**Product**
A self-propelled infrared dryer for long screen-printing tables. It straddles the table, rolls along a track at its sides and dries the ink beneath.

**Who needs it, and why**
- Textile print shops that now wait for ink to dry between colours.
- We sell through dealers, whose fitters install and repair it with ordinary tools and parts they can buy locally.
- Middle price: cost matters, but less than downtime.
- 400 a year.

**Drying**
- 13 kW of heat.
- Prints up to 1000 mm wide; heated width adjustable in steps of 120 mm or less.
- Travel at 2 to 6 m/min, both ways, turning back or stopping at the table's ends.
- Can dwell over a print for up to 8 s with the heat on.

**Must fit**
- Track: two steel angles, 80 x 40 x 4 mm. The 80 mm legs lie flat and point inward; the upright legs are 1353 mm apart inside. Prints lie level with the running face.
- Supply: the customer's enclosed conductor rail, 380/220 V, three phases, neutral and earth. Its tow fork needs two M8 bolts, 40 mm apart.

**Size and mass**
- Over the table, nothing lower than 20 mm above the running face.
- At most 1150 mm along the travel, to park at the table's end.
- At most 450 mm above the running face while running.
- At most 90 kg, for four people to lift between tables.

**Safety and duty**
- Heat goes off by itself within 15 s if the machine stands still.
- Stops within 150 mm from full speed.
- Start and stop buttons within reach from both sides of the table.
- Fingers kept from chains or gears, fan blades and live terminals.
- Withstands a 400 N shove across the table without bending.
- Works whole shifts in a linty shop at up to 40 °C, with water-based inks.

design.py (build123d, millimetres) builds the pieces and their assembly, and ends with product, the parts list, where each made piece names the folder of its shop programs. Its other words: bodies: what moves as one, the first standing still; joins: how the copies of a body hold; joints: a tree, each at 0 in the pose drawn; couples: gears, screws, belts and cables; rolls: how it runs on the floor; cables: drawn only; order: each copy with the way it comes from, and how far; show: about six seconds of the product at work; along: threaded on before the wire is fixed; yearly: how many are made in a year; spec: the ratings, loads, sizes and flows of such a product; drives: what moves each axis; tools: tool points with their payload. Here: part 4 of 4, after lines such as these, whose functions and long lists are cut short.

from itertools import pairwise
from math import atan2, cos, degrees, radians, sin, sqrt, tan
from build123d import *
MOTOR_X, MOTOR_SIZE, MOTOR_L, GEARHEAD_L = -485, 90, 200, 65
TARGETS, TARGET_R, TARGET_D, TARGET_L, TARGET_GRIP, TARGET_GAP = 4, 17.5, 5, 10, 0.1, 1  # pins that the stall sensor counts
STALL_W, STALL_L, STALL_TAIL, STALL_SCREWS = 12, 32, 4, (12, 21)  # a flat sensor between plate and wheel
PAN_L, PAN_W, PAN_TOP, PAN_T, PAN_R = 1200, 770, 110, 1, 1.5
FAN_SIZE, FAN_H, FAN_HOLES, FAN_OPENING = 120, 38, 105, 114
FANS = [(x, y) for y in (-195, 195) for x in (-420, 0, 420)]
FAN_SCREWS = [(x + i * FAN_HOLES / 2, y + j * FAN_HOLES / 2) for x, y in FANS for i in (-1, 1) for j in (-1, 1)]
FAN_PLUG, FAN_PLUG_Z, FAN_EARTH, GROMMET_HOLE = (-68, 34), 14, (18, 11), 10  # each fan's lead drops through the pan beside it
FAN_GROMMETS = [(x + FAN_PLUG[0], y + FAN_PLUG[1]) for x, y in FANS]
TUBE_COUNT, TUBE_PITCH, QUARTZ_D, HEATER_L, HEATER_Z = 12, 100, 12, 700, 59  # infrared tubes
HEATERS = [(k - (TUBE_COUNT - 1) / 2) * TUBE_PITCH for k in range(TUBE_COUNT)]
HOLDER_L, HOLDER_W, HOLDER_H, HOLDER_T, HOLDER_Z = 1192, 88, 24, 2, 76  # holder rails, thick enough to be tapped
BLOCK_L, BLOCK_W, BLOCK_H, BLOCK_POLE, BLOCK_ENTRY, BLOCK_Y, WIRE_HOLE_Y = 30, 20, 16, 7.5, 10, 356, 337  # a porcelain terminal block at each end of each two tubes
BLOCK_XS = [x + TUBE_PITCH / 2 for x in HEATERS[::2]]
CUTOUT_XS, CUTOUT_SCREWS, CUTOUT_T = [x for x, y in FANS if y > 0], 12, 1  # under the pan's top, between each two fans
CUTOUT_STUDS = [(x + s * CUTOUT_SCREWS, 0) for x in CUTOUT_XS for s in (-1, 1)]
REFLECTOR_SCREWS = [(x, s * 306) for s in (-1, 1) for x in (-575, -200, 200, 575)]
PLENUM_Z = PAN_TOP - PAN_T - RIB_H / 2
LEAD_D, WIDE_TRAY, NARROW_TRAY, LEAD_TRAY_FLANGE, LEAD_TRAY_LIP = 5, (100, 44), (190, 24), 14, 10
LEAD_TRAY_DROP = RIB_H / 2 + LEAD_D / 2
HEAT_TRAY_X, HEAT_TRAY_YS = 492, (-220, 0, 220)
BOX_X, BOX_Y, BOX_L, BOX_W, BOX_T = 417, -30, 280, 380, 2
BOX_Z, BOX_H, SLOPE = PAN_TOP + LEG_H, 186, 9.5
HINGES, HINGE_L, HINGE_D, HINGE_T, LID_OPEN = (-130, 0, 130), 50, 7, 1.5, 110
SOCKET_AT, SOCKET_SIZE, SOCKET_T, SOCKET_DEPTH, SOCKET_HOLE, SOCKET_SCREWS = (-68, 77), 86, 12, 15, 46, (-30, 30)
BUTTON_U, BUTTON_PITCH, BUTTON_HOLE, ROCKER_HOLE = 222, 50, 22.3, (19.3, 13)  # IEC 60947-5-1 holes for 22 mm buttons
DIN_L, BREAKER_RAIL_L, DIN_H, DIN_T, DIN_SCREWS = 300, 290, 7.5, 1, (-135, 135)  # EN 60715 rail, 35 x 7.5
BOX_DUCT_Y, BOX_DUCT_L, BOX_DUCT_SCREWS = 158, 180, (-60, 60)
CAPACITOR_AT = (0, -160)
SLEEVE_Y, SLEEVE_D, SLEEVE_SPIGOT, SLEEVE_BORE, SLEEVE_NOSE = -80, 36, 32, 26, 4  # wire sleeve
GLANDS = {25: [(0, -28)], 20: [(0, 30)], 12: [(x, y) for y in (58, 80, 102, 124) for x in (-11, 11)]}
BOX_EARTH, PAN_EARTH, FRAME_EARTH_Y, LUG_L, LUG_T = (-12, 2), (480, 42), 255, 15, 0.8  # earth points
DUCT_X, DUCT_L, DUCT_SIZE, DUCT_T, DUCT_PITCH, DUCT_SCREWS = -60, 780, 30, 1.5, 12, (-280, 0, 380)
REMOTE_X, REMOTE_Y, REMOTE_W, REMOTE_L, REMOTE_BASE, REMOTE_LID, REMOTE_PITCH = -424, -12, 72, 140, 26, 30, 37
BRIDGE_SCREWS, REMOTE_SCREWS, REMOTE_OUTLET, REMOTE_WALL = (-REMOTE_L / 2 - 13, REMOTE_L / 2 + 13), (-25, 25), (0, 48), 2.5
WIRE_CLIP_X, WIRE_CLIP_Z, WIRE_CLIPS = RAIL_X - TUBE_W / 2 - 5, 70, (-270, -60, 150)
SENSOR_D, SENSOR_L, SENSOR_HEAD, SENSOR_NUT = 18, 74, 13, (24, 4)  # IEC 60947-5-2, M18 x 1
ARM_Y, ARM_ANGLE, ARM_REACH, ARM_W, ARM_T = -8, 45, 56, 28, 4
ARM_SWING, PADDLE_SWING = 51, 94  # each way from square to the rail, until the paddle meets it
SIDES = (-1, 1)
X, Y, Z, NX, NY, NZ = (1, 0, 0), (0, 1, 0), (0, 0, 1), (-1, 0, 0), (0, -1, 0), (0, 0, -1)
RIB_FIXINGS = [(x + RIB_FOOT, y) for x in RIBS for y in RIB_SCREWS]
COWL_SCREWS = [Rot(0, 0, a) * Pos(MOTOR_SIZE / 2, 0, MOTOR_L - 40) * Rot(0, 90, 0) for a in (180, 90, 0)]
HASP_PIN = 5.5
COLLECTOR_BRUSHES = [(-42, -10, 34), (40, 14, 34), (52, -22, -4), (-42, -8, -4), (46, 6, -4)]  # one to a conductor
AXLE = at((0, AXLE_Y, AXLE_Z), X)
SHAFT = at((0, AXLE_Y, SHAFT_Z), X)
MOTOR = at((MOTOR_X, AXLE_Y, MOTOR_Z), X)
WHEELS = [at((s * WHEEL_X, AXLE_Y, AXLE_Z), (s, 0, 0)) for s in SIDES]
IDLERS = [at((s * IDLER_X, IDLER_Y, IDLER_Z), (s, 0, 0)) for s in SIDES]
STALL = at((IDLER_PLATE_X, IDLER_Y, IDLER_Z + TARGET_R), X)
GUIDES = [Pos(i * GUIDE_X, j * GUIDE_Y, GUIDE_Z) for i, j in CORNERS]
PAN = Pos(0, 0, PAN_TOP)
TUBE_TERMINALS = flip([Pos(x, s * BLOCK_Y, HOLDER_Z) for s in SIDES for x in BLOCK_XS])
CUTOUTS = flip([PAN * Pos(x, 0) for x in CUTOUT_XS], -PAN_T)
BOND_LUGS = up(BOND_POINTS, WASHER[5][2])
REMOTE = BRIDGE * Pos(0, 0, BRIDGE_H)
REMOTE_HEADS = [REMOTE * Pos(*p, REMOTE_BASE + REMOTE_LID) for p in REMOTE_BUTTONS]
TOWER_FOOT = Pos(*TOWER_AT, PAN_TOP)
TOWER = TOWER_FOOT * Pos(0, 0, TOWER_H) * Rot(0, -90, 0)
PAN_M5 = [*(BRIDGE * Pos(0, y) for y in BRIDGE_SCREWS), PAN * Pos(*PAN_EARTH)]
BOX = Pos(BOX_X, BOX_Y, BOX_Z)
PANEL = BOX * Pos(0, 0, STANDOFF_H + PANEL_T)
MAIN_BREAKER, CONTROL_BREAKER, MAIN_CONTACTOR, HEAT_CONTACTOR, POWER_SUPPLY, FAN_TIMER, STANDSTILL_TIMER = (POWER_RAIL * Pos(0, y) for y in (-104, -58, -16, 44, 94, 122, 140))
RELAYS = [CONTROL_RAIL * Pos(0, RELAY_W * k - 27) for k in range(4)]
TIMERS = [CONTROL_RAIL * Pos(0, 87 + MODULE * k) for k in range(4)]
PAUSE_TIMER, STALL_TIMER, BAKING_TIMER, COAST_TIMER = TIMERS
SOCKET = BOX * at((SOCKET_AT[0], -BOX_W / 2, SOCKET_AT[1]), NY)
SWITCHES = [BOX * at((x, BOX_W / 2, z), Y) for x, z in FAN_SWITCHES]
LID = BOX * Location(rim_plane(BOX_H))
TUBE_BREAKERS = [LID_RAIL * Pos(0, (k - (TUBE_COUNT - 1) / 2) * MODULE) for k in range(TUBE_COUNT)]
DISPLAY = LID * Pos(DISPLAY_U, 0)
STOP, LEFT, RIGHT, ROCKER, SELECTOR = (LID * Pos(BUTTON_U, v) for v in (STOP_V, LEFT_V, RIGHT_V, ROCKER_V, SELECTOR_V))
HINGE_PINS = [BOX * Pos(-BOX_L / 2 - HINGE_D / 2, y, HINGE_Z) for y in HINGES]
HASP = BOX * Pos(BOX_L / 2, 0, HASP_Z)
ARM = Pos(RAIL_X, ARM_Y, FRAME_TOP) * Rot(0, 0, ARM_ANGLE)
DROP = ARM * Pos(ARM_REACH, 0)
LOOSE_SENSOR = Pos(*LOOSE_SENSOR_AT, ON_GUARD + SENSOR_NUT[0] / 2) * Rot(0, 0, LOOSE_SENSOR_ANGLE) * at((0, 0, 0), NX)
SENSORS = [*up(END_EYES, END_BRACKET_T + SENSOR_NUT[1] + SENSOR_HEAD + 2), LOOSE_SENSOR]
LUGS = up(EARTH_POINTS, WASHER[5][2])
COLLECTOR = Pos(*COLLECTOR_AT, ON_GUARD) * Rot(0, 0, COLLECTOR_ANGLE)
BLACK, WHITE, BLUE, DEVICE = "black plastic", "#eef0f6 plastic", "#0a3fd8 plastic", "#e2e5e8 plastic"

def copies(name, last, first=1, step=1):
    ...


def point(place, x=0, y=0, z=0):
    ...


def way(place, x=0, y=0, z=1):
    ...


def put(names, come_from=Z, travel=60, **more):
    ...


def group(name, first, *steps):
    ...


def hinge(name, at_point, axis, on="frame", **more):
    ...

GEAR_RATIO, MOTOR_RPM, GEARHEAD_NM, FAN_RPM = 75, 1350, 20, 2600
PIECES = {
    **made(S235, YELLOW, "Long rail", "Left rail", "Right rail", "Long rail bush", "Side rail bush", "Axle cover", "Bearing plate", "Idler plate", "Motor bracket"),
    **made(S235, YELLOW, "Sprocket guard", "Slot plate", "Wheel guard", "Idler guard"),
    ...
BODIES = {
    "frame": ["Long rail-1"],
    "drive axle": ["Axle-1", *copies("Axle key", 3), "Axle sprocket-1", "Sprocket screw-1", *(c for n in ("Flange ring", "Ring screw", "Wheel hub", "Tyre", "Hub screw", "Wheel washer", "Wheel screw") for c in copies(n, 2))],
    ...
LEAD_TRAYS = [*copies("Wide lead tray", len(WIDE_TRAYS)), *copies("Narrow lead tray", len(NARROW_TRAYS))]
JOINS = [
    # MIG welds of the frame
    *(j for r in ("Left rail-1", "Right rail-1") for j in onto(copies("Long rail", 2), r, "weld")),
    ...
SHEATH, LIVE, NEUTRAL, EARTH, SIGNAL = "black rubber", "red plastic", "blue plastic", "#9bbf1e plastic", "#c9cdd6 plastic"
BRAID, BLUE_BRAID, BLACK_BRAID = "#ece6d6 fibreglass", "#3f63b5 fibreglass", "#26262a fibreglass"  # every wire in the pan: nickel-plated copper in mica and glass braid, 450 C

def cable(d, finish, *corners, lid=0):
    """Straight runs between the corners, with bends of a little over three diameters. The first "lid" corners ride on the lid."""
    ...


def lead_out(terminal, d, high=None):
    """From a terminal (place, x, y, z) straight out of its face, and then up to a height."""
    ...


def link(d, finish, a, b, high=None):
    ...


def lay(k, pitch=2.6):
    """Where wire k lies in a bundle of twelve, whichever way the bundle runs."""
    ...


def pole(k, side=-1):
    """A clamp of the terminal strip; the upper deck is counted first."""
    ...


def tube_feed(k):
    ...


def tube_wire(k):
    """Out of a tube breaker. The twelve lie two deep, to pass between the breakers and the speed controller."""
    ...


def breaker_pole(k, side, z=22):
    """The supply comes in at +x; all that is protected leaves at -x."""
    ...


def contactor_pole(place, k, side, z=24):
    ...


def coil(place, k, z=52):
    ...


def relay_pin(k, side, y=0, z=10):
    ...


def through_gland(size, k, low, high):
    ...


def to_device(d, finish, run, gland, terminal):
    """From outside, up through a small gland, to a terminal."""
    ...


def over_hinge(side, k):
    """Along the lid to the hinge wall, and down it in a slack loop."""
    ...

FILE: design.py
def to_stop(k, colour, terminal):
    """From one of the emergency stop's four clamps, over the near hinge, beside the tubes' wires."""
    x, y, o = 8 * SIDES[k % 2], 6 * SIDES[k // 2], lay(TUBE_COUNT + k)
    return cable(2, colour, point(STOP, x, y, -46 - BOX_T), point(STOP, x, y, -58), point(LID, BUTTON_U - 26 + x, 16 - LID_WIRES_Y, -45), *over_hinge(-1, TUBE_COUNT + k)[1:3],
                 Vector(point(BOX, -112, -160, 72)) + o, Vector(point(BOX, 102, -168, 76)) + o, *lead_out(terminal, 2, OVER + 10)[::-1], lid=4)


SLEEVE = Vector(BOX_X, BOX_Y + SLEEVE_Y, 0)
DUCT_END = DUCT_X + DUCT_L / 2
OVER = BOX_Z + 68  # wires cross the switchgear at this height
LID_WIRES_Y, SWITCH_BACK = 166, -26 - BOX_T
SHELF_Y, SHELF_Z, ENTRY_Z, FAN_LEAD_END = 366, 87, HOLDER_Z - BLOCK_ENTRY, BOX_Z + 40
BUNDLE_Z = PAN_TOP - PAN_T - LEAD_TRAY_DROP + 5.2  # middle of the tubes' wires, where they lie in the trays
LINK_LANE, RETURN_LANE = 19.2, 17.1  # of the cut-outs' wires, beside the fans' leads
# After the tubes' twelve poles. The live, neutral and earth poles are each bridged; a pole has a clamp on each side, and a clamp takes one wire.
CUTOUT_POLES, TACHO_POLES, LIVE_POLES, NEUTRAL_POLES, EARTH_POLES = (12, 13), (14, 15), (16, 17), range(18, 28), range(28, 36)
COIL_N, SPEED_N, SOCKET_N = (pole(k, 1) for k in NEUTRAL_POLES[6:9])  # the fans have the first six at +x, the tubes the first six at -x
SUPPLY_N, POWER_SUPPLY_N = (pole(k) for k in NEUTRAL_POLES[6:8])
SOCKET_PE, SUPPLY_PE, BOX_PE, LID_PE, MOTOR_PE, PAN_PE, FRAME_PE = (pole(k) for k in EARTH_POLES[:7])  # the fans have the first six at +x


def rise(spot, *heights):
    return [spot + (0, 0, z) for z in heights]


def in_sleeve(r, angle):
    return SLEEVE + Vector(r, 0).rotate(Axis.Z, angle)


def fan_riser(k):
    return in_sleeve(10, (195, 225, 255, 165, 135, 105)[k])


def fan_lead(k):
    """From a fan's plug down through its grommet, along the trays and through the ribs, and up the wire sleeve. The leads that join later lie further out."""
    x, y = FAN_GROMMETS[k]
    lane = SLEEVE.Y + SIDES[k // 3] * (k % 3 + 0.5) * (LEAD_D + 0.4)
    return [(x, y, PAN_TOP + FAN_PLUG_Z), (x, y, PLENUM_Z), (x, lane, PLENUM_Z), (BOX_X - 35, lane, PLENUM_Z), *rise(fan_riser(k), PLENUM_Z, FAN_LEAD_END)]


def fan_core(k, core, high):
    return rise(fan_riser(k) + Vector(1.2, 0).rotate(Axis.Z, 120 * core), FAN_LEAD_END, high)


def to_block(riser, high, x, side, s, o):
    """Down the sleeve, along the trays and a holder rail's top, through the grommet at x, and into the pole on the side s of that block."""
    lane, z, hole = HEAT_TRAY_X + o.X, BUNDLE_Z + o.Z, Vector(x + 1.3 * s, side * WIRE_HOLE_Y, 0)
    shelf = [(lane, side * SHELF_Y + o.Y, SHELF_Z + o.Z), (hole.X, side * SHELF_Y + o.Y, SHELF_Z + o.Z), hole + (0, 0, SHELF_Z)] if x < BLOCK_XS[-1] else [hole + (0, 0, z)]
    return [*rise(riser, high, z), (lane, riser.Y, z), (lane, side * (HEAT_TRAY_YS[-1] + NARROW_TRAY[0] / 2 + 5), z), *shelf, hole + (0, 0, ENTRY_Z), (x + s * BLOCK_POLE, side * (BLOCK_Y - BLOCK_W / 2), ENTRY_Z)]


def tube_lead(k, side):
    x, turn = BLOCK_XS[k // 2] + SIDES[k % 2] * BLOCK_POLE, side * (BLOCK_Y + BLOCK_W / 2 + 8)
    return [(HEATERS[k], side * HEATER_L / 2, HEATER_Z), (HEATERS[k], turn, HEATER_Z), (x, turn, ENTRY_Z), (x, side * (BLOCK_Y + BLOCK_W / 2), ENTRY_Z)]


def cutout_tab(k, s, lane):
    """From a cut-out's tab to its lane, in the gap before a wide tray."""
    x, y, z = point(CUTOUTS[k], 4.5 * s, 12, 9.5)
    gap = CUTOUT_XS[k] - 57 + 1.5 * s
    return [(x, y, z), (x, y - 10, z), (gap, SLEEVE.Y + 42, PLENUM_Z), (gap, SLEEVE.Y + lane, PLENUM_Z)]


def tie(y):
    """Holds the motor's conduit to a fan's screw."""
    x = FANS[3][0] + FAN_HOLES / 2
    return cable(1, WHITE, (x + 23.5, y - 1, 112), (x + 23.5, y - 1, 126), (x + 6, y - 4, 128), (x - 4, y - 4, 128), (x - 4, y + 4, 128), (x + 6, y + 4, 128), (x + 23.5, y + 1, 126), (x + 23.5, y + 1, 112))


def supply_cable():
    """Coiled round the middle fan for shipping."""
    through = [["frame", point(COLLECTOR, -55, 61, 18), way(COLLECTOR, -1, 0, 0)], ["frame", (-76, -246, 148), (-0.15, -0.92, -0.36)]]
    for a in range(255, 1066, 45):
        share, t = (a - 255) / 810, radians(a)
        r = 101 + 14 * share
        through.append(["frame", (round(6 + r * cos(t), 1), round(-200 + r * sin(t), 1), round(139 - 21 * share, 1)), (round(-sin(t), 3), round(cos(t), 3), -0.015)])
    gland = through_gland(25, 0, 119, BOX_Z + 27)
    tail = cable(15, SHEATH, (135, -175, 119), (185, -85, 119), (290, gland[0][1], 119), *gland)
    return {**tail, "through": through + tail["through"][1:]}


SUPPLY_END, MOTOR_END = Vector(point(BOX, *GLANDS[25][0], 27)), Vector(point(BOX, *GLANDS[20][0], 23))
BOX_LUG_END, PAN_LUG_END, FRAME_LUG_END, LID_LUG_END = (point(p, LUG_L, 0, 1.5) for p in LUGS)
REMOTE_END = Vector(point(BOX, *GLANDS[12][0], 21))
LID_SWITCHES = [(LEFT, -46, 0, 10), (RIGHT, -46, 1, 10), (ROCKER, -15, 3, -10), (SELECTOR, -46, 1, -10)]  # place, back, relay, its pin
TIMER_LINKS = [(STALL_TIMER, 1), (STALL_TIMER, 2), (PAUSE_TIMER, 3), (BAKING_TIMER, 0), (COAST_TIMER, 0), (COAST_TIMER, 1)]  # timer, relay

CABLES = [
    supply_cable(),
    *(cable(4, colour, SUPPLY_END + o, SUPPLY_END + o + (0, 0, 42), *lead_out(breaker_pole(k, 1), 4, SUPPLY_END.Z + 42)[::-1])
      for k, (colour, o) in enumerate(zip((LIVE, LIVE, LIVE, NEUTRAL), ((0, -4, 0), (-4, -1, 0), (-2, 3, 0), (2, 3, 0))))),
    cable(4, EARTH, SUPPLY_END + (4, -1, 0), SUPPLY_END + (4, -1, 35), *lead_out(SUPPLY_PE, 4, SUPPLY_END.Z + 35)[::-1]),
    *(link(4, LIVE, breaker_pole(k, -1, 14 + 5 * k), contactor_pole(MAIN_CONTACTOR, k, -1, 14 + 5 * k)) for k in range(3)),
    *(link(4, LIVE, contactor_pole(MAIN_CONTACTOR, k, 1, 14 + 5 * k), contactor_pole(HEAT_CONTACTOR, k, 1, 14 + 5 * k)) for k in range(3)),
    link(4, NEUTRAL, breaker_pole(3, -1, 40), SUPPLY_N, OVER + 28),
    # Heat: each phase feeds every third tube breaker
    *(cable(4, LIVE, *lead_out(tube_feed(k), 4), point(TUBE_BREAKERS[k], -54, 0, -25), point(BOX, -129, 100 + 5 * k, 104), point(BOX, -134, 100 + 5 * k, 52 - 5 * k),
            *lead_out(contactor_pole(HEAT_CONTACTOR, k, -1, 33 - 5 * k), 4)[::-1], lid=2) for k in range(3)),
    *(cable(4, LIVE, *lead_out(tube_feed(k), 4), *lead_out(tube_feed(k + 3), 4)[::-1], lid=4) for k in range(TUBE_COUNT - 3)),
    *(cable(2.4, LIVE, *tube_wire(k), *over_hinge(-1, k)[:3], Vector(point(BOX, -112, -160, 72)) + lay(k), Vector(point(BOX, 102, -168, 73)) + lay(k),
            *lead_out(pole(k, 1), 2.4, OVER + 2)[::-1], lid=4) for k in range(TUBE_COUNT)),
    *(cable(2.4, BRAID, *lead_out(pole(k), 2.4, OVER + 2), *to_block(SLEEVE + (lay(k).X, lay(k).Y, 0), OVER + 2, BLOCK_XS[k // 2], -1, SIDES[k % 2], lay(k))) for k in range(TUBE_COUNT)),
    *(cable(2.4, BLUE_BRAID, *lead_out(pole(NEUTRAL_POLES[k]), 2.4, OVER - 14), *to_block(in_sleeve(9, 70 - 16 * k), OVER - 14, x, 1, -1, lay(k))) for k, x in enumerate(BLOCK_XS)),
    *(cable(2, BLUE_BRAID, *((x + s * BLOCK_POLE, BLOCK_Y - BLOCK_W / 2 - out, ENTRY_Z - 1) for s, out in ((-1, 0), (-1, 14), (1, 14), (1, 0)))) for x in BLOCK_XS),
    *(cable(2, BRAID, *tube_lead(k, side)) for side in SIDES for k in range(TUBE_COUNT)),
    # Contactor coils: through the emergency stop's second pole, relay 4 feeds the main one and, through relay 1 or 2 and the heat selector, the heater's
    link(2, LIVE, (CONTROL_BREAKER, 40, 0, 28), pole(LIVE_POLES[0]), OVER + 4),
    to_stop(0, LIVE, pole(LIVE_POLES[0], 1)),
    to_stop(1, LIVE, relay_pin(3, 1, 4, 15)),
    link(2, LIVE, relay_pin(3, -1, -10), coil(MAIN_CONTACTOR, 0), OVER + 17),
    link(2, LIVE, relay_pin(3, -1, -10, 15), relay_pin(1, -1, -4, 15)),
    link(2, LIVE, relay_pin(1, -1, -4, 12), relay_pin(0, -1, -4, 12)),
    link(2, LIVE, relay_pin(0, 1, -10, 15), relay_pin(1, 1, -10, 15)),
    cable(2, LIVE, point(SELECTOR, -8, 0, -46 - BOX_T), point(SELECTOR, -8, 0, -58), point(LID, BUTTON_U - 26, LID_WIRES_Y - 16, -45), *over_hinge(1, 5)[1:4], point(BOX, -20, 150, 86),
          *lead_out(coil(HEAT_CONTACTOR, 0), 2, OVER + 18)[::-1], lid=4),
    link(2, NEUTRAL, coil(HEAT_CONTACTOR, 1, 46), coil(MAIN_CONTACTOR, 1, 46)),
    link(2, NEUTRAL, coil(MAIN_CONTACTOR, 1), COIL_N, OVER + 17),
    # Stop chain: from 24 V through the emergency stop's first pole, the three cut-outs and the red button to relay 3, and from there to relay 4 and the green buttons
    to_stop(2, SIGNAL, relay_pin(0, 1, 0, 6)),
    to_stop(3, SIGNAL, pole(CUTOUT_POLES[0], 1)),
    cable(2, BRAID, *lead_out(pole(CUTOUT_POLES[0]), 2, OVER + 2), *rise(in_sleeve(9, -30), OVER + 2, PLENUM_Z), (BOX_X - 10, SLEEVE.Y + LINK_LANE, PLENUM_Z), *cutout_tab(2, 1, LINK_LANE)[::-1]),
    *(cable(2, BRAID, *cutout_tab(k + 1, -1, LINK_LANE), *cutout_tab(k, 1, LINK_LANE)[::-1]) for k in range(2)),
    cable(2, BRAID, *lead_out(pole(CUTOUT_POLES[1]), 2, OVER + 2), *rise(in_sleeve(9, -46), OVER + 2, PLENUM_Z), (BOX_X - 10, SLEEVE.Y + RETURN_LANE, PLENUM_Z), *cutout_tab(0, -1, RETURN_LANE)[::-1]),
    *(cable(d, colour, REMOTE_END + (x, y, 0), (REMOTE_END.X + x, REMOTE_END.Y + y, high), *lead_out(end, d, high)[::-1])  # the remote cable's cores: the red button's two, and the green buttons'
      for d, colour, x, y, high, end in ((1.5, SIGNAL, -1.2, -1, OVER + 16, pole(CUTOUT_POLES[1], 1)), (1.5, SIGNAL, 1.2, -1, OVER - 4, relay_pin(2, -1, -4, 15)), (3, SHEATH, 0, 1, OVER - 8, relay_pin(3, -1, -4)))),
    link(2, SIGNAL, relay_pin(2, 1, 10, 15), relay_pin(3, 1, -4, 15)),
    # Fans: a three-core lead each. At the fan its earth core goes to the frame's screw; in the box the cores go to fan switch, neutral and earth.
    *(cable(LEAD_D, BLACK_BRAID, *fan_lead(k)) for k in range(len(FANS))),
    *(cable(1.8, EARTH, (x + FAN_PLUG[0], y + FAN_PLUG[1], PAN_TOP + FAN_PLUG_Z - 1.5), (x - 61.5, y + FAN_EARTH[0], PAN_TOP + FAN_EARTH[1])) for x, y in FANS),
    *(cable(1.8, LIVE, *fan_core(k, 0, OVER + 6), (BOX_X - 10 + 4 * k, BOX_Y + 125, OVER + 10), *([point(SWITCHES[k % 3], 8 * (k // 3) - 4, 0, -42)] if k % 3 != 1 else []),
            point(SWITCHES[k % 3], 8 * (k // 3) - 4, 0, SWITCH_BACK)) for k in range(len(FANS))),
    *(cable(1.8, colour, *fan_core(k, core, OVER + 6 + 2 * core), *lead_out(pole(poles[k], 1), 1.8, OVER + 6 + 2 * core)[::-1])
      for core, colour, poles in ((1, NEUTRAL, NEUTRAL_POLES), (2, EARTH, EARTH_POLES)) for k in range(len(FANS))),
    link(2, LIVE, pole(LIVE_POLES[1]), (FAN_TIMER, 40, -4, 34), OVER + 8),
    cable(2, LIVE, *lead_out((FAN_TIMER, -40, 4, 34), 2), point(BOX, -127, 146, 88), point(SWITCHES[0], -8, 10, -48), point(SWITCHES[0], -8, 10, SWITCH_BACK)),
    *(cable(2, LIVE, point(a, 8, 10, SWITCH_BACK), point(a, 8, 10, SWITCH_BACK - 8), point(b, -8, 10, SWITCH_BACK - 8), point(b, -8, 10, SWITCH_BACK)) for a, b in pairwise(SWITCHES)),
    # Controls
    link(3.5, LIVE, breaker_pole(0, -1, 34), (CONTROL_BREAKER, -40, 0, 34)),
    link(2, LIVE, (CONTROL_BREAKER, 40, 0, 8), (POWER_SUPPLY, 41, -9, 8)),
    link(2, LIVE, (POWER_SUPPLY, 41, -9, 12), contactor_pole(MAIN_CONTACTOR, 3, 1, 34)),
    link(2, NEUTRAL, POWER_SUPPLY_N, (POWER_SUPPLY, 41, 9, 20), OVER - 6),
    *(link(2, colour, (POWER_SUPPLY, -41, y, z), (FAN_TIMER, -40, 0, z)) for colour, y, z in ((LIVE, -9, 6), (NEUTRAL, 9, 12))),
    *(link(2, colour, (FAN_TIMER, 40, 0, z), (STANDSTILL_TIMER, 40, 0, z)) for colour, z in ((LIVE, 6), (NEUTRAL, 12))),
    *(cable(2, colour, *lead_out((STANDSTILL_TIMER, -40, 4, z), 2), point(PANEL, -127, BOX_DUCT_Y + y, z + DIN_H), point(PANEL, 128, BOX_DUCT_Y + y, z + DIN_H), *lead_out((COAST_TIMER, 40, 0, z), 2)[::-1])
      for colour, y, z in ((LIVE, -4, 6), (NEUTRAL, 4, 12))),
    *(cable(2, colour, point(a, xa, 0, z), point(a, 48, 0, z), point(b, 48, 0, z), point(b, xb, 0, z))
      for (a, xa), (b, xb) in pairwise([*((p, 36) for p in RELAYS), *((p, 40) for p in TIMERS)]) for colour, z in ((LIVE, 6), (NEUTRAL, 12))),
    *(link(3, SHEATH, (timer, -40, 3 * (k % 3) - 3, 30), relay_pin(r, -1, 4 + 3 * (k % 2), 15), OVER + 2 + 1.5 * k) for k, (timer, r) in enumerate(TIMER_LINKS)),
    link(3, SHEATH, (BAKING_TIMER, -40, 4, 10), (STALL_TIMER, -40, -4, 10)),
    link(3, SHEATH, (COAST_TIMER, -40, 0, 4), (PAUSE_TIMER, -40, 0, 4)),
    # Watchdogs: the heater contactor's auxiliary contact and the stall sensor's pulses go to both timers, and both go to relay 3
    link(3, SHEATH, contactor_pole(HEAT_CONTACTOR, 3, 1, 20), (STANDSTILL_TIMER, 40, -4, 20)),
    link(3, SHEATH, (STANDSTILL_TIMER, 40, 4, 28), (STALL_TIMER, -40, 4, 24), OVER + 1),
    link(3, SHEATH, (STANDSTILL_TIMER, 40, -4, 34), relay_pin(2, -1, 10), OVER + 6),
    link(3, SHEATH, (FAN_TIMER, 40, 4, 26), relay_pin(3, -1, 10), OVER),
    *(link(3, SHEATH, relay_pin(a, -1, 0, 4), relay_pin(b, -1, 0, 4)) for a, b in pairwise(range(len(RELAYS)))),
    *(cable(2, SHEATH, point(PANEL, CAPACITOR_AT[0] + 12 * s, CAPACITOR_AT[1] + 19, 34), point(PANEL, CAPACITOR_AT[0] + 12 * s, CAPACITOR_AT[1] + 19, 50), *lead_out(relay_pin(k, -1, -10), 2, OVER - 6)[::-1]) for k, s in enumerate(SIDES)),
    *(cable(2.4, colour, point(SOCKET, 12, 10 - 4 * k, -SOCKET_DEPTH), point(SOCKET, 12, 10 - 4 * k, -SOCKET_DEPTH - 16), (BOX_X - 20, BOX_Y - 152, OVER + 16 - 4 * k), *lead_out(end, 2.4, OVER + 16 - 4 * k)[::-1])
      for k, (colour, end) in enumerate(((LIVE, pole(LIVE_POLES[1], 1)), (NEUTRAL, SOCKET_N), (EARTH, SOCKET_PE)))),
    *(cable(3, SHEATH, point(p, 0, 0, z - BOX_T), point(p, 0, 0, -60), point(LID, BUTTON_U - 26 - 3 * k, (p.position.Y - BOX_Y), -60), point(LID, BUTTON_U - 26 - 3 * k, LID_WIRES_Y - 3 * k, -45),
            *over_hinge(1, k)[1:4], Vector(point(BOX, 129, 150, 58)) + lay(k) * 0.5, *lead_out(relay_pin(relay, 1, y), 3, OVER - 10)[::-1], lid=5) for k, (p, z, relay, y) in enumerate(LID_SWITCHES)),
    # Speed controller: live, neutral, output and the tachogenerator's two wires
    *(cable(d, colour, point(DISPLAY, 5 * k - 10, 22.4, -55), point(DISPLAY, 5 * k - 10, LID_WIRES_Y - 6, -45), *over_hinge(1, 7 + k)[1:4], point(BOX, *turn), *lead_out(end, d, BOX_Z + turn[2])[::-1], lid=3)
      for k, (d, colour, turn, end) in enumerate(((2, LIVE, (-127, 120, 80), contactor_pole(MAIN_CONTACTOR, 3, -1, 44)), (2, NEUTRAL, (126, 150, 70), SPEED_N), (3, SHEATH, (-10, 150, 74), (BAKING_TIMER, -40, 4, 20)),
                                                  (1.5, SIGNAL, (126, 150, 72), pole(TACHO_POLES[0], 1)), (1.5, SIGNAL, (126, 150, 74), pole(TACHO_POLES[1], 1))))),
    # Gearmotor: a conduit to the box, and from there its winding, its tachogenerator and its earth
    cable(13, SHEATH, point(MOTOR, -12, 52, GEARHEAD_L + 16), (-402, 440, 199), (-376, 350, 117), (-352, 270, 117), (-352, 130, 118), (-366, 6.5, 122.5), (DUCT_END + 10, 6.5, 122.5), *through_gland(20, 0, 122.5, MOTOR_END.Z)),
    *(cable(d, colour, MOTOR_END + (x, y, 0), (MOTOR_END.X + x, MOTOR_END.Y + y, OVER + 2), *lead_out(end, d, OVER + 2)[::-1])
      for d, colour, x, y, end in ((5, SHEATH, -2, 0, relay_pin(1, -1, 10)), (1.5, SIGNAL, 2, 3, pole(TACHO_POLES[0])), (1.5, SIGNAL, 3.5, 1.5, pole(TACHO_POLES[1])), (2.4, EARTH, 3, -2, MOTOR_PE))),
    *(tie(FANS[3][1] + s * FAN_HOLES / 2) for s in SIDES),
    # Remote buttons, sensors and signal tower. A loop under the box lets the end sensors swing out.
    cable(5, SHEATH, point(REMOTE, *REMOTE_OUTLET, 13.5), (REMOTE_X, REMOTE_Y + REMOTE_OUTLET[1], 127), (REMOTE_X, -5, 127), (DUCT_END + 20, -5, 127), *through_gland(12, 0, 127, REMOTE_END.Z)),
    *(cable(1.5, SIGNAL, point(a, x, 0, -42.5), point(a, x, 0, -49), point(b, x, 0, -49), point(b, x, 0, -42.5)) for a, b in pairwise(REMOTE_HEADS) for x in (-12, 12)),
    *(to_device(4, SHEATH, [point(p, z=-SENSOR_L), point(p, z=-SENSOR_L - 25), (-640, 140 * s, 98), (-636, 18 * s - 36, 98), (-612, 4 * s - 40, 116), (-547, -72 + 2 * s, 113), (-470, -10.5, z),
                            (DUCT_END + 15, -10.5, z), (DUCT_END + 22, -44, z), (DUCT_END + 66, -44, z)], 2 + 2 * k, relay_pin(k, -1, 0))
      for k, (p, s, z) in enumerate(zip(SENSORS, SIDES, (114.5, 119)))),
    to_device(4, SHEATH, [point(LOOSE_SENSOR, z=-SENSOR_L), point(LOOSE_SENSOR, z=-SENSOR_L - 16), (556, -250, 113), (604, -250, 114), (604, -218, 122), (556, -205, 128), (520, -120, 113), (470, 0, 113)], 1, (BAKING_TIMER, -40, -4, 20)),
    cable(1.5, WHITE, (452, -336, 111), (487, -287, 120), (526, -210, 130), (526, -188, 130), (560, -188, 132), (560, -208, 121), (528, -208, 130)),  # an uncut tie holds that lead to the box's leg
    # The stall sensor's lead stays outside the pan and above its rim, out of the tubes' sight
    to_device(3, SHEATH, [point(STALL, STALL_L - STALL_W / 2, 0, STALL_TAIL / 2), point(STALL, STALL_L + 6, 0, STALL_TAIL / 2), (WIRE_CLIP_X - 2, -300, 50), (WIRE_CLIP_X, -290, WIRE_CLIP_Z),
                          (WIRE_CLIP_X, 181, WIRE_CLIP_Z), (WIRE_CLIP_X, 181, 115), (558, 160, 113), (554, 115, 113)], 3, (STALL_TIMER, -40, 0, 20)),
    to_device(5, SIGNAL, [point(TOWER_FOOT, 22, 0, 3), (330, 283, 113), (520, 335, 113), (592, 330, 113), (590, 285, 119), (510, 275, 119), (492, 120, 114)], 6, relay_pin(2, -1, -10)),
    # Earth, 4 mm2: box, lid, frame (in a black sleeve) and pan
    cable(4, EARTH, BOX_LUG_END, point(LUGS[0], LUG_L + 14, 0, 1.5), point(LUGS[0], LUG_L + 14, 0, 58), *lead_out(BOX_PE, 4, OVER - 7)[::-1]),
    cable(4, EARTH, LID_LUG_END, point(LUGS[3], LUG_L + 18, 0, 1.5), point(BOX, -100, 172, 112), point(BOX, -25, 150, 104), point(BOX, 20, 110, 72), *lead_out(LID_PE, 4, OVER + 4)[::-1], lid=2),
    to_device(4, SHEATH, [FRAME_LUG_END, (606, FRAME_EARTH_Y, FRAME_LUG_END[2]), (606, FRAME_EARTH_Y, 118), (535, 263, 112.5), (500, 200, 112.5), (500, 95, 112.5)], 7, FRAME_PE),
    to_device(4, EARTH, [PAN_LUG_END, point(LUGS[1], LUG_L + 12, 0, 1.5)], 5, PAN_PE),
    # The reflector's bond: bare nickel-plated braid, 4 mm2, in a loop that follows its 1.5 of growth there
    cable(3, "nickel", point(BOND_LUGS[0], LUG_L, 0, 2), point(BOND_LUGS[0], LUG_L + 17, 0, 5), point(BOND_LUGS[1], LUG_L + 17, 0, 6), point(BOND_LUGS[1], LUG_L, 0, 2)),
]

LID_UP, LID_DOWN = way(LID), way(LID, z=-1)
OUTWARD = (NX, X)


def idler_steps(k):
    out, back = OUTWARD[k - 1], OUTWARD[2 - k]
    a, b = 2 * k - 1, 2 * k
    return [
        group(f"idler {k}", f"Idler-{k}", put([f"Idler inner ring-{a}", f"Idler outer ring-{a}"], back, 20), put(f"Idler spacer-{a}", out, 30), put([f"Idler inner ring-{b}", f"Idler outer ring-{b}"], out, 20),
              *([put(copies("Target pin", TARGETS), back, 20)] if k == 2 else []), put(f"Idler pin-{k}", out), put(f"Idler spacer-{b}", back, 40)),
        put(f"@idler {k}", out), put(f"Idler washer-{k}", back, 20), put(f"Idler nut-{k}", back, 20)]


def guide_steps(k, bracket):
    return [
        group(f"guide {k}", f"Guide roller-{k}", put([f"Guide inner ring-{k}", f"Guide outer ring-{k}"], NZ, 20), put(f"Guide circlip-{k}", NZ, 10), put(f"Guide pin-{k}", NZ, 40), put(f"Guide spacer-{k}", Z, 30), put(bracket, Z, 30),
              put(f"Guide washer-{k}", Z, 15), put(f"Guide nut-{k}", Z, 15)),
        put(f"Guide bolt-{k}", Z, 90), put(f"@guide {k}", NZ, 45), put(copies("Guide bolt washer", k + 4, k, 4), NZ, 45), put([f"Guide bolt nut-{k}", f"Guide screw-{k}"], NZ, 45)]


def wheel_steps(k):
    out = OUTWARD[k - 1]
    return [
        group(f"wheel {k}", f"Wheel hub-{k}", {"put": [f"Tyre-{k}"], "in_place": "poured"}),  # injection-moulded round the hub
        put(f"Axle key-{k}", Y, 20), put(f"@wheel {k}", out), put(f"Wheel washer-{k}", out, 20), put(f"Wheel screw-{k}", out, 30), put(f"Hub screw-{k}", way(WHEELS[k - 1], 0, 1, 0), 20)]


def sensor_steps(k):
    out, back = (NY, Y)[k - 1], (Y, NY)[k - 1]
    return [
        group(f"end sensor {k}", [f"Proximity sensor-{k}", f"Sensor head-{k}"], put(f"Sensor nut-{2 * k}", out, 40), put(f"End bracket-{k}", out, 40), put(f"Sensor nut-{2 * k - 1}", out, 30)),
        put(f"@end sensor {k}")]


ORDER = [
    {"put": ["Long rail-1"]}, put(["Left rail-1", "Right rail-1"], Y), put("Long rail-2", Y), put([*copies("Long rail bush", 8), *copies("Side rail bush", 3)]), put(copies("Blind bush", 4), NZ), put(copies("Idler plate", 2), Z, 100),
    put("Axle cover-1", Y), put(copies("Bearing plate", 2), NZ, 80), put([*copies("Slot plate", 2), *copies("Wheel guard", 4), *copies("Idler guard", 4)], NZ, 80),
    put("Motor bracket-1"), put("Frame earth stud-1", NZ, 20),
    group("axle", "Axle-1", put("Axle key-3", Y, 20), put("Axle sprocket-1", NX, 170), put("Sprocket screw-1", Z, 20),
          put(["Flange housing-1", "Flange ring-1"], NX, 120), put(["Flange housing-2", "Flange ring-2"], X, 120), put(copies("Ring screw", 2), Y, 15)),
    put("@axle", NZ, 90),
    put(copies("Flange bolt", 2), NX, 40), put(copies("Flange bolt", 4, 3), X, 40),
    *(put(copies(n, last, last - 1), w, 22) for n in ("Flange washer", "Flange nut") for last, w in ((2, X), (4, NX))),
    group("motor", ["Gearmotor-1", "Gearmotor shaft-1"], put("Motor key-1", Y, 20), *(put(f"Cowl screw-{k}", way(MOTOR * p), 15) for k, p in enumerate(COWL_SCREWS, 1))),
    put("@motor", X), put(copies("Motor washer", 4), NX, 20), put(copies("Motor screw", 4), NX, 30),
    put("Motor sprocket-1", NX, 45), put("Sprocket screw-2", Z, 30), {"put": ["Chain-1"], "in_place": "wound"},  # laid round and shut with its connecting link
    put("Chain guard-1", Z, 110), put(copies("Guard screw", 2), Y, 15),
    group("lower guard", "Sprocket guard-1", put(copies("Sprocket guard nut", 2), NY, 10)), put("@lower guard", NZ, 70), put(copies("Sprocket guard screw", 2), Y, 15),
    *wheel_steps(1), *wheel_steps(2),
    put("Stall sensor-1", X, 40), put(copies("Stall sensor screw", 2), X, 40), put(copies("Wire clip", len(WIRE_CLIPS)), NX, 15),
    *sensor_steps(1), *sensor_steps(2),
    group("arm", "Sensor arm-1", put("Drop bolt-1"), put("Drop nut-1", NZ, 45), put("Drop nut-2", NZ, 30), put("Sensor paddle-1", NZ, 25), put("Paddle nut-1", NZ, 15)),
    put("@arm"), put(copies("Bracket washer", 3), Z, 10), put(copies("Bracket bolt", 3), NZ, 70), put(copies("Bracket nut", 3), Z, 20),  # heads down, clear of the idler
    *idler_steps(1), *idler_steps(2), put("Toothed washer-3", NZ, 20), put("Earth lug-3", NZ, 20), put("Earth nut-2", NZ, 20),
    *(s for k, b in enumerate(("Guide bracket-1", "Guide bracket left-1", "Guide bracket left-2", "Guide bracket-2"), 1) for s in guide_steps(k, b)),
    group("far holder", "Holder rail-1", put("Bond stud-2", NZ, 20), put(copies("Hanger clinch nut", 4), NY, 10)),
    group("near holder", "Holder rail-2", put(copies("Hanger clinch nut", 8, 5), Y, 10)),
    group("tower rib", "Pan rib-2", put(copies("Rib nut", 2), NZ, 10)),
    group("far cover", "Terminal cover-1", put(copies("Cover nut", 3), NY, 10)),
    group("near cover", "Terminal cover-2", put(copies("Cover nut", 6, 4), Y, 10)),
    group("reflector", "Reflector-1", put("Bond stud-1", NZ, 20)),
    # The pan is wired while it is open: the leads are laid in their trays, from the fans' grommets, the terminal blocks and the cut-outs to the sleeve's hole, before the reflector goes on
    group("heater", "Pan-1", put([*copies("Fan nut", len(FAN_SCREWS)), *copies("Pan nut", len(PAN_M5)), *copies("Duct nut", len(DUCT_SCREWS))], NZ, 10), put(copies("Cut-out stud", len(CUTOUT_STUDS)), Z, 15),
          put(LEAD_TRAYS, NZ, 80), put("@tower rib", NZ, 80), put(["Pan rib-1", *copies("Pan rib", 4, 3)], NZ, 80), put("@far holder", NZ, 70), put("@near holder", NZ, 70),
          {"put": [*copies("Grommet", len(TUBE_TERMINALS)), *copies("Fan grommet", len(FANS)), *copies("Rib grommet", 3)], "in_place": "threaded"},  # folded and pushed into their holes
          put(copies("Box leg", 4)), put(copies("Leg screw", 4), NZ, 30),
          put(copies("Hanger", 2), Y, 20), put(copies("Hanger", 4, 3), NY, 20), put(copies("Hanger screw", 4), Y, 60), put(copies("Hanger screw", 8, 5), NY, 60),
          put(copies("Thermal cut-out", len(CUTOUTS)), NZ, 80), put(copies("Cut-out nut", len(CUTOUT_STUDS)), NZ, 80),
          put([*copies("Tube clip", 2 * TUBE_COUNT), *copies("Tube terminal", len(TUBE_TERMINALS))], NZ, 40), put([*copies("Clip screw", 2 * TUBE_COUNT), *copies("Tube terminal screw", len(TUBE_TERMINALS))], NZ, 40),
          put("@reflector", NZ), put([*copies("Reflector screw", len(REFLECTOR_SCREWS)), *copies("Rib screw", len(RIB_FIXINGS))], NZ, 40),
          *(put(copies(n, 2), NZ, 40) for n in ("Bond washer", "Bond lug", "Bond nut")),
          *(put([f"Quartz tube-{k}", f"Heater element-{k}"], NZ, 40) for k in range(1, TUBE_COUNT + 1)),
          put("@far cover", NZ, 40), put("@near cover", NZ, 40), put(copies("Cover screw", 3), Y, 15), put(copies("Cover screw", 6, 4), NY, 15)),
    # The jack bolts are screwed into the frame and locked from below; the pan is lowered over them, on to its levelling nuts
    put(copies("Jack bolt", 4), Z, 110), put(copies("Jack washer", 4), NZ, 40), put(copies("Jack foot nut", 4), NZ, 40), put(copies("Jack nut", 4), Z, 40),
    put("@heater", Z, 100),
    put(copies("Jack washer", 8, 5), Z, 30), put(copies("Jack top nut", 4), Z, 30), put(copies("Jack stop nut", 4), Z, 15),
    *(put([f"Fan-{k}", f"Impeller-{k}"]) for k in range(1, len(FANS) + 1)), put(copies("Fan guard", len(FANS))), put(copies("Fan screw", len(FAN_SCREWS))),
    put("Duct-1"), put(copies("Duct screw", 3)), put("Duct cover-1", Z, 20),
    group("remote top", "Remote lid-1", put(["Remote run bezel-1", "Remote run button-1"], Z, 30), put(["Remote stop bezel-1", "Remote stop button-1"], Z, 30), put(["Remote run bezel-2", "Remote run button-2"], Z, 30),
          put(copies("Remote switch block", 3), NZ, 40)),
    group("remote", "Button bridge-1", put(copies("Bridge nut", 2), NZ, 10), put("Remote base-1"), put(copies("Remote screw", 2), Z, 30), put("Remote gland-1", NZ, 20), put("Remote gland nut-1", Z, 30), put("@remote top")),
    put("@remote"), put(["Tower foot-1", "Signal tower-1", "Red lens-1", "Green lens-1"]), put("Toothed washer-2", Z, 10), put("Earth lug-2", Z, 10), put([*copies("Deck screw", 3), *copies("Tower screw", 2)], Z, 20),
    put("Wire sleeve-1", Z, 20),
    group("panel", "Mounting plate-1", put(copies("DIN rail", 2)), put(copies("Rail screw", 4), Z, 20), put(["Box duct-1", "Motor capacitor-1"]), put(copies("Panel screw", 3)), put("Box duct cover-1", Z, 20),
          put("Standstill timer-1", NY, 310), put("Fan timer-1", NY, 300), put("Power supply-1", NY, 300), put("Contactor-2", NY, 260), put("Contactor-1", NY, 200), put(["Control breaker-1", "Control toggle-1"], NY, 150), put(["Main breaker-1", "Main toggle-1"], NY, 120),
          *(put(n, NY, 310) for n in ("Coast timer-1", "Timer-2", "Stall timer-1", "Timer-1")), *(put([f"Relay socket-{k}", f"Relay-{k}"], NY, 260) for k in (4, 3, 2, 1)), put("Terminal strip-1", NY, 160)),
    group("near wall", "Socket wall-1", put(copies("Socket nut", 2), Y, 10)),
    group("box", "Box shell-1", put("@near wall", NY, 30), put("Switch wall-1", Y, 30), put([*copies("Standoff", 4), "Earth stud-1"], NZ, 15), *(put(n, Z, 190) for n in ("Toothed washer-1", "Earth lug-1", "Earth nut-1")),
          put(["Supply gland-1", "Motor gland-1", *copies("Small gland", len(GLANDS[12]))], Z, 30), put(["Supply gland nut-1", "Motor gland nut-1", *copies("Small gland nut", len(GLANDS[12]))], NZ, 15),
          put("Lid gasket-1", LID_UP, 20), put("Staple-1", X, 20), put(copies("Hasp screw", 4, 3), X, 15), put("Socket-1", NY, 30), put(copies("Socket screw", 2), NY, 20), put("Socket cover-1", NY, 20)),
    put("@box", Z, 30), put(copies("Leg washer", 4), Z, 190), put(copies("Leg screw", 8, 5), Z, 190),
    put("@panel", Z, 200), put(copies("Plate screw", 4), Z, 20),
    {"put": copies("Fan switch", 3), "path": [[0, -30, 0], [0, 0, 130]]}, put(copies("Fan switch nut", 3), Y, 25), put(copies("Fan knob", 3), Y, 20),
    # The breakers' screws face the lid, so the row is wired on the bench; its tails are clamped in the box. For service it drops out on two machine screws.
    group("breaker row", "Lid DIN rail-1", *(put([f"Tube breaker-{k}", f"Tube toggle-{k}"], Y, 290) for k in range(1, TUBE_COUNT + 1))),
    group("earthed bracket", "Breaker bracket-1", put("Earth stud-2", NY, 20), put("Breaker rail nut-2", LID_UP, 10)),
    group("plain bracket", "Breaker bracket-2", put("Breaker rail nut-1", LID_UP, 10)),
    group("lid", "Lid-1", put("@earthed bracket", LID_DOWN, 60), put("@plain bracket", LID_DOWN, 60), put("Seal frame-1", NZ, 70), *(put(n, Y, 60) for n in ("Toothed washer-4", "Earth lug-4", "Earth nut-3")),
          put("@breaker row", LID_DOWN, 40), put(copies("Breaker rail screw", 2), LID_DOWN, 15),
          put(["Speed controller-1", "Speed display-1"], LID_UP, 80), put("Controller clip-1", LID_DOWN, 80),
          *(put(p, LID_UP, 30) for p in (["Stop bezel-1", "Emergency stop-1"], ["Run bezel-1", "Run button-1"], ["Run bezel-2", "Run button-2"], ["Selector bezel-1", "Heat selector-1"], "End stop switch-1")),
          put(["Stop switch block-1", *copies("Switch block", 3)], LID_DOWN, 30)),
    put("@lid", Z, 120),
    *(put([f"Box hinge leaf-{k}", f"Lid hinge leaf-{k}"], NX, 20) for k in (1, 2, 3)), put(copies("Hinge screw", 12), NX, 15),
    put(["Hasp base-1", "Hasp-1"], X, 25), put(copies("Hasp screw", 2), X, 15),
    group("position sensor", ["Proximity sensor-3", "Sensor head-3"], put("Sensor nut-6", way(LOOSE_SENSOR), 60), put("Sensor nut-5", way(LOOSE_SENSOR), 40)),
    {"put": ["@position sensor"], "path": [[0, 0, 0.3], [0, -80, 0]]},
    put(["Collector-1", *copies("Collector roller", 2), *copies("Collector wheel", 2), *copies("Collector brush", len(COLLECTOR_BRUSHES))]),
]

AXLE_SPEED = MOTOR_RPM / GEAR_RATIO * 6
FAN_JOINTS = [f"fan {k}" for k in range(1, len(FANS) + 1)]

product = {
    "name": "Travelling infrared dryer for screen-printing tables",
    "yearly": 400,
    "pieces": PIECES,
    "bodies": BODIES,
    "joins": JOINS,
    "joints": [
        hinge("drive axle", point(AXLE), X),
        hinge("motor shaft", point(SHAFT, z=MOTOR_X), X),
        *(hinge(n, point(p), X) for n, p in zip(("left idler", "right idler"), IDLERS)),
        *(hinge(f"guide {k}", point(p), Z) for k, p in enumerate(GUIDES, 1)),
        *(hinge(n, point(PAN, *p), Z) for n, p in zip(FAN_JOINTS, FANS)),
        hinge("lid", point(HINGE_PINS[0]), NY, range=[0, LID_OPEN], after={"hasp": 90}, holds_by=["Box hinge leaf-1", "Lid hinge leaf-1"]),
        hinge("hasp", point(HASP, HASP_PIN), NY, on="lid", range=[0, 90], holds_by="hand"),
        hinge("tower", point(TOWER), Y, range=[0, 90], holds_by=["Tower foot-1", "Signal tower-1"]),
        hinge("sensor arm", point(ARM), Z, range=[-ARM_SWING - ARM_ANGLE, ARM_SWING - ARM_ANGLE], holds_by=["Bracket washer-3", "Sensor arm-1"]),
        hinge("paddle", point(DROP), Z, on="sensor arm", range=[-PADDLE_SWING - ARM_ANGLE, PADDLE_SWING - ARM_ANGLE], holds_by=["Drop nut-1", "Sensor arm-1"]),
    ],
    "couples": [{"follows": "motor shaft", "drive": "drive axle", "between": ["Motor sprocket-1", "Axle sprocket-1"], "belt": "Chain-1"}],
    "rolls": {"along": Y, "wheels": [["drive axle", "Tyre-1", "Tyre-2"], ["left idler", "Idler-1"], ["right idler", "Idler-2"]], "driven_by": "drive axle"},
    "drives": [
        {"joint": "drive axle", "by": ["Gearmotor-1", "Gearmotor shaft-1"], "rated": GEARHEAD_NM, "peak": GEARHEAD_NM, "speed": AXLE_SPEED, "brake": False},
        *({"joint": n, "by": [f"Fan-{k}", f"Impeller-{k}"], "rated": 0.02, "peak": 0.03, "speed": FAN_RPM * 6, "brake": False} for k, n in enumerate(FAN_JOINTS, 1)),
    ],
    "tools": [{"on": "Reflector-1", "at": [0, 0, HEATER_Z], "payload_kg": 0}],
    "cables": CABLES,
    "order": ORDER,
    "show": [
        {"move": {"tower": 90}, "seconds": 0.8},
        {"light": True, "seconds": 0.3},
        {"move": {"drive axle": 270, **{n: 2160 for n in FAN_JOINTS}}, "seconds": 2.5, "steady": True},
        {"move": {n: 2520 for n in FAN_JOINTS}, "seconds": 0.4, "steady": True},
        {"move": {"drive axle": 0, **{n: 4680 for n in FAN_JOINTS}}, "seconds": 2.5, "steady": True},
    ],
    "spec": {"size": [None, 1050, 400], "grams": 76000, "volts": 380, "watts": 13000, "hot": {c: 800 for c in copies("Heater element", TUBE_COUNT)},
             "loads": [{"on": "Guide roller-2", "newtons": 400, "way": NX}]},  # a shove across the table, which the track takes at one roller
}
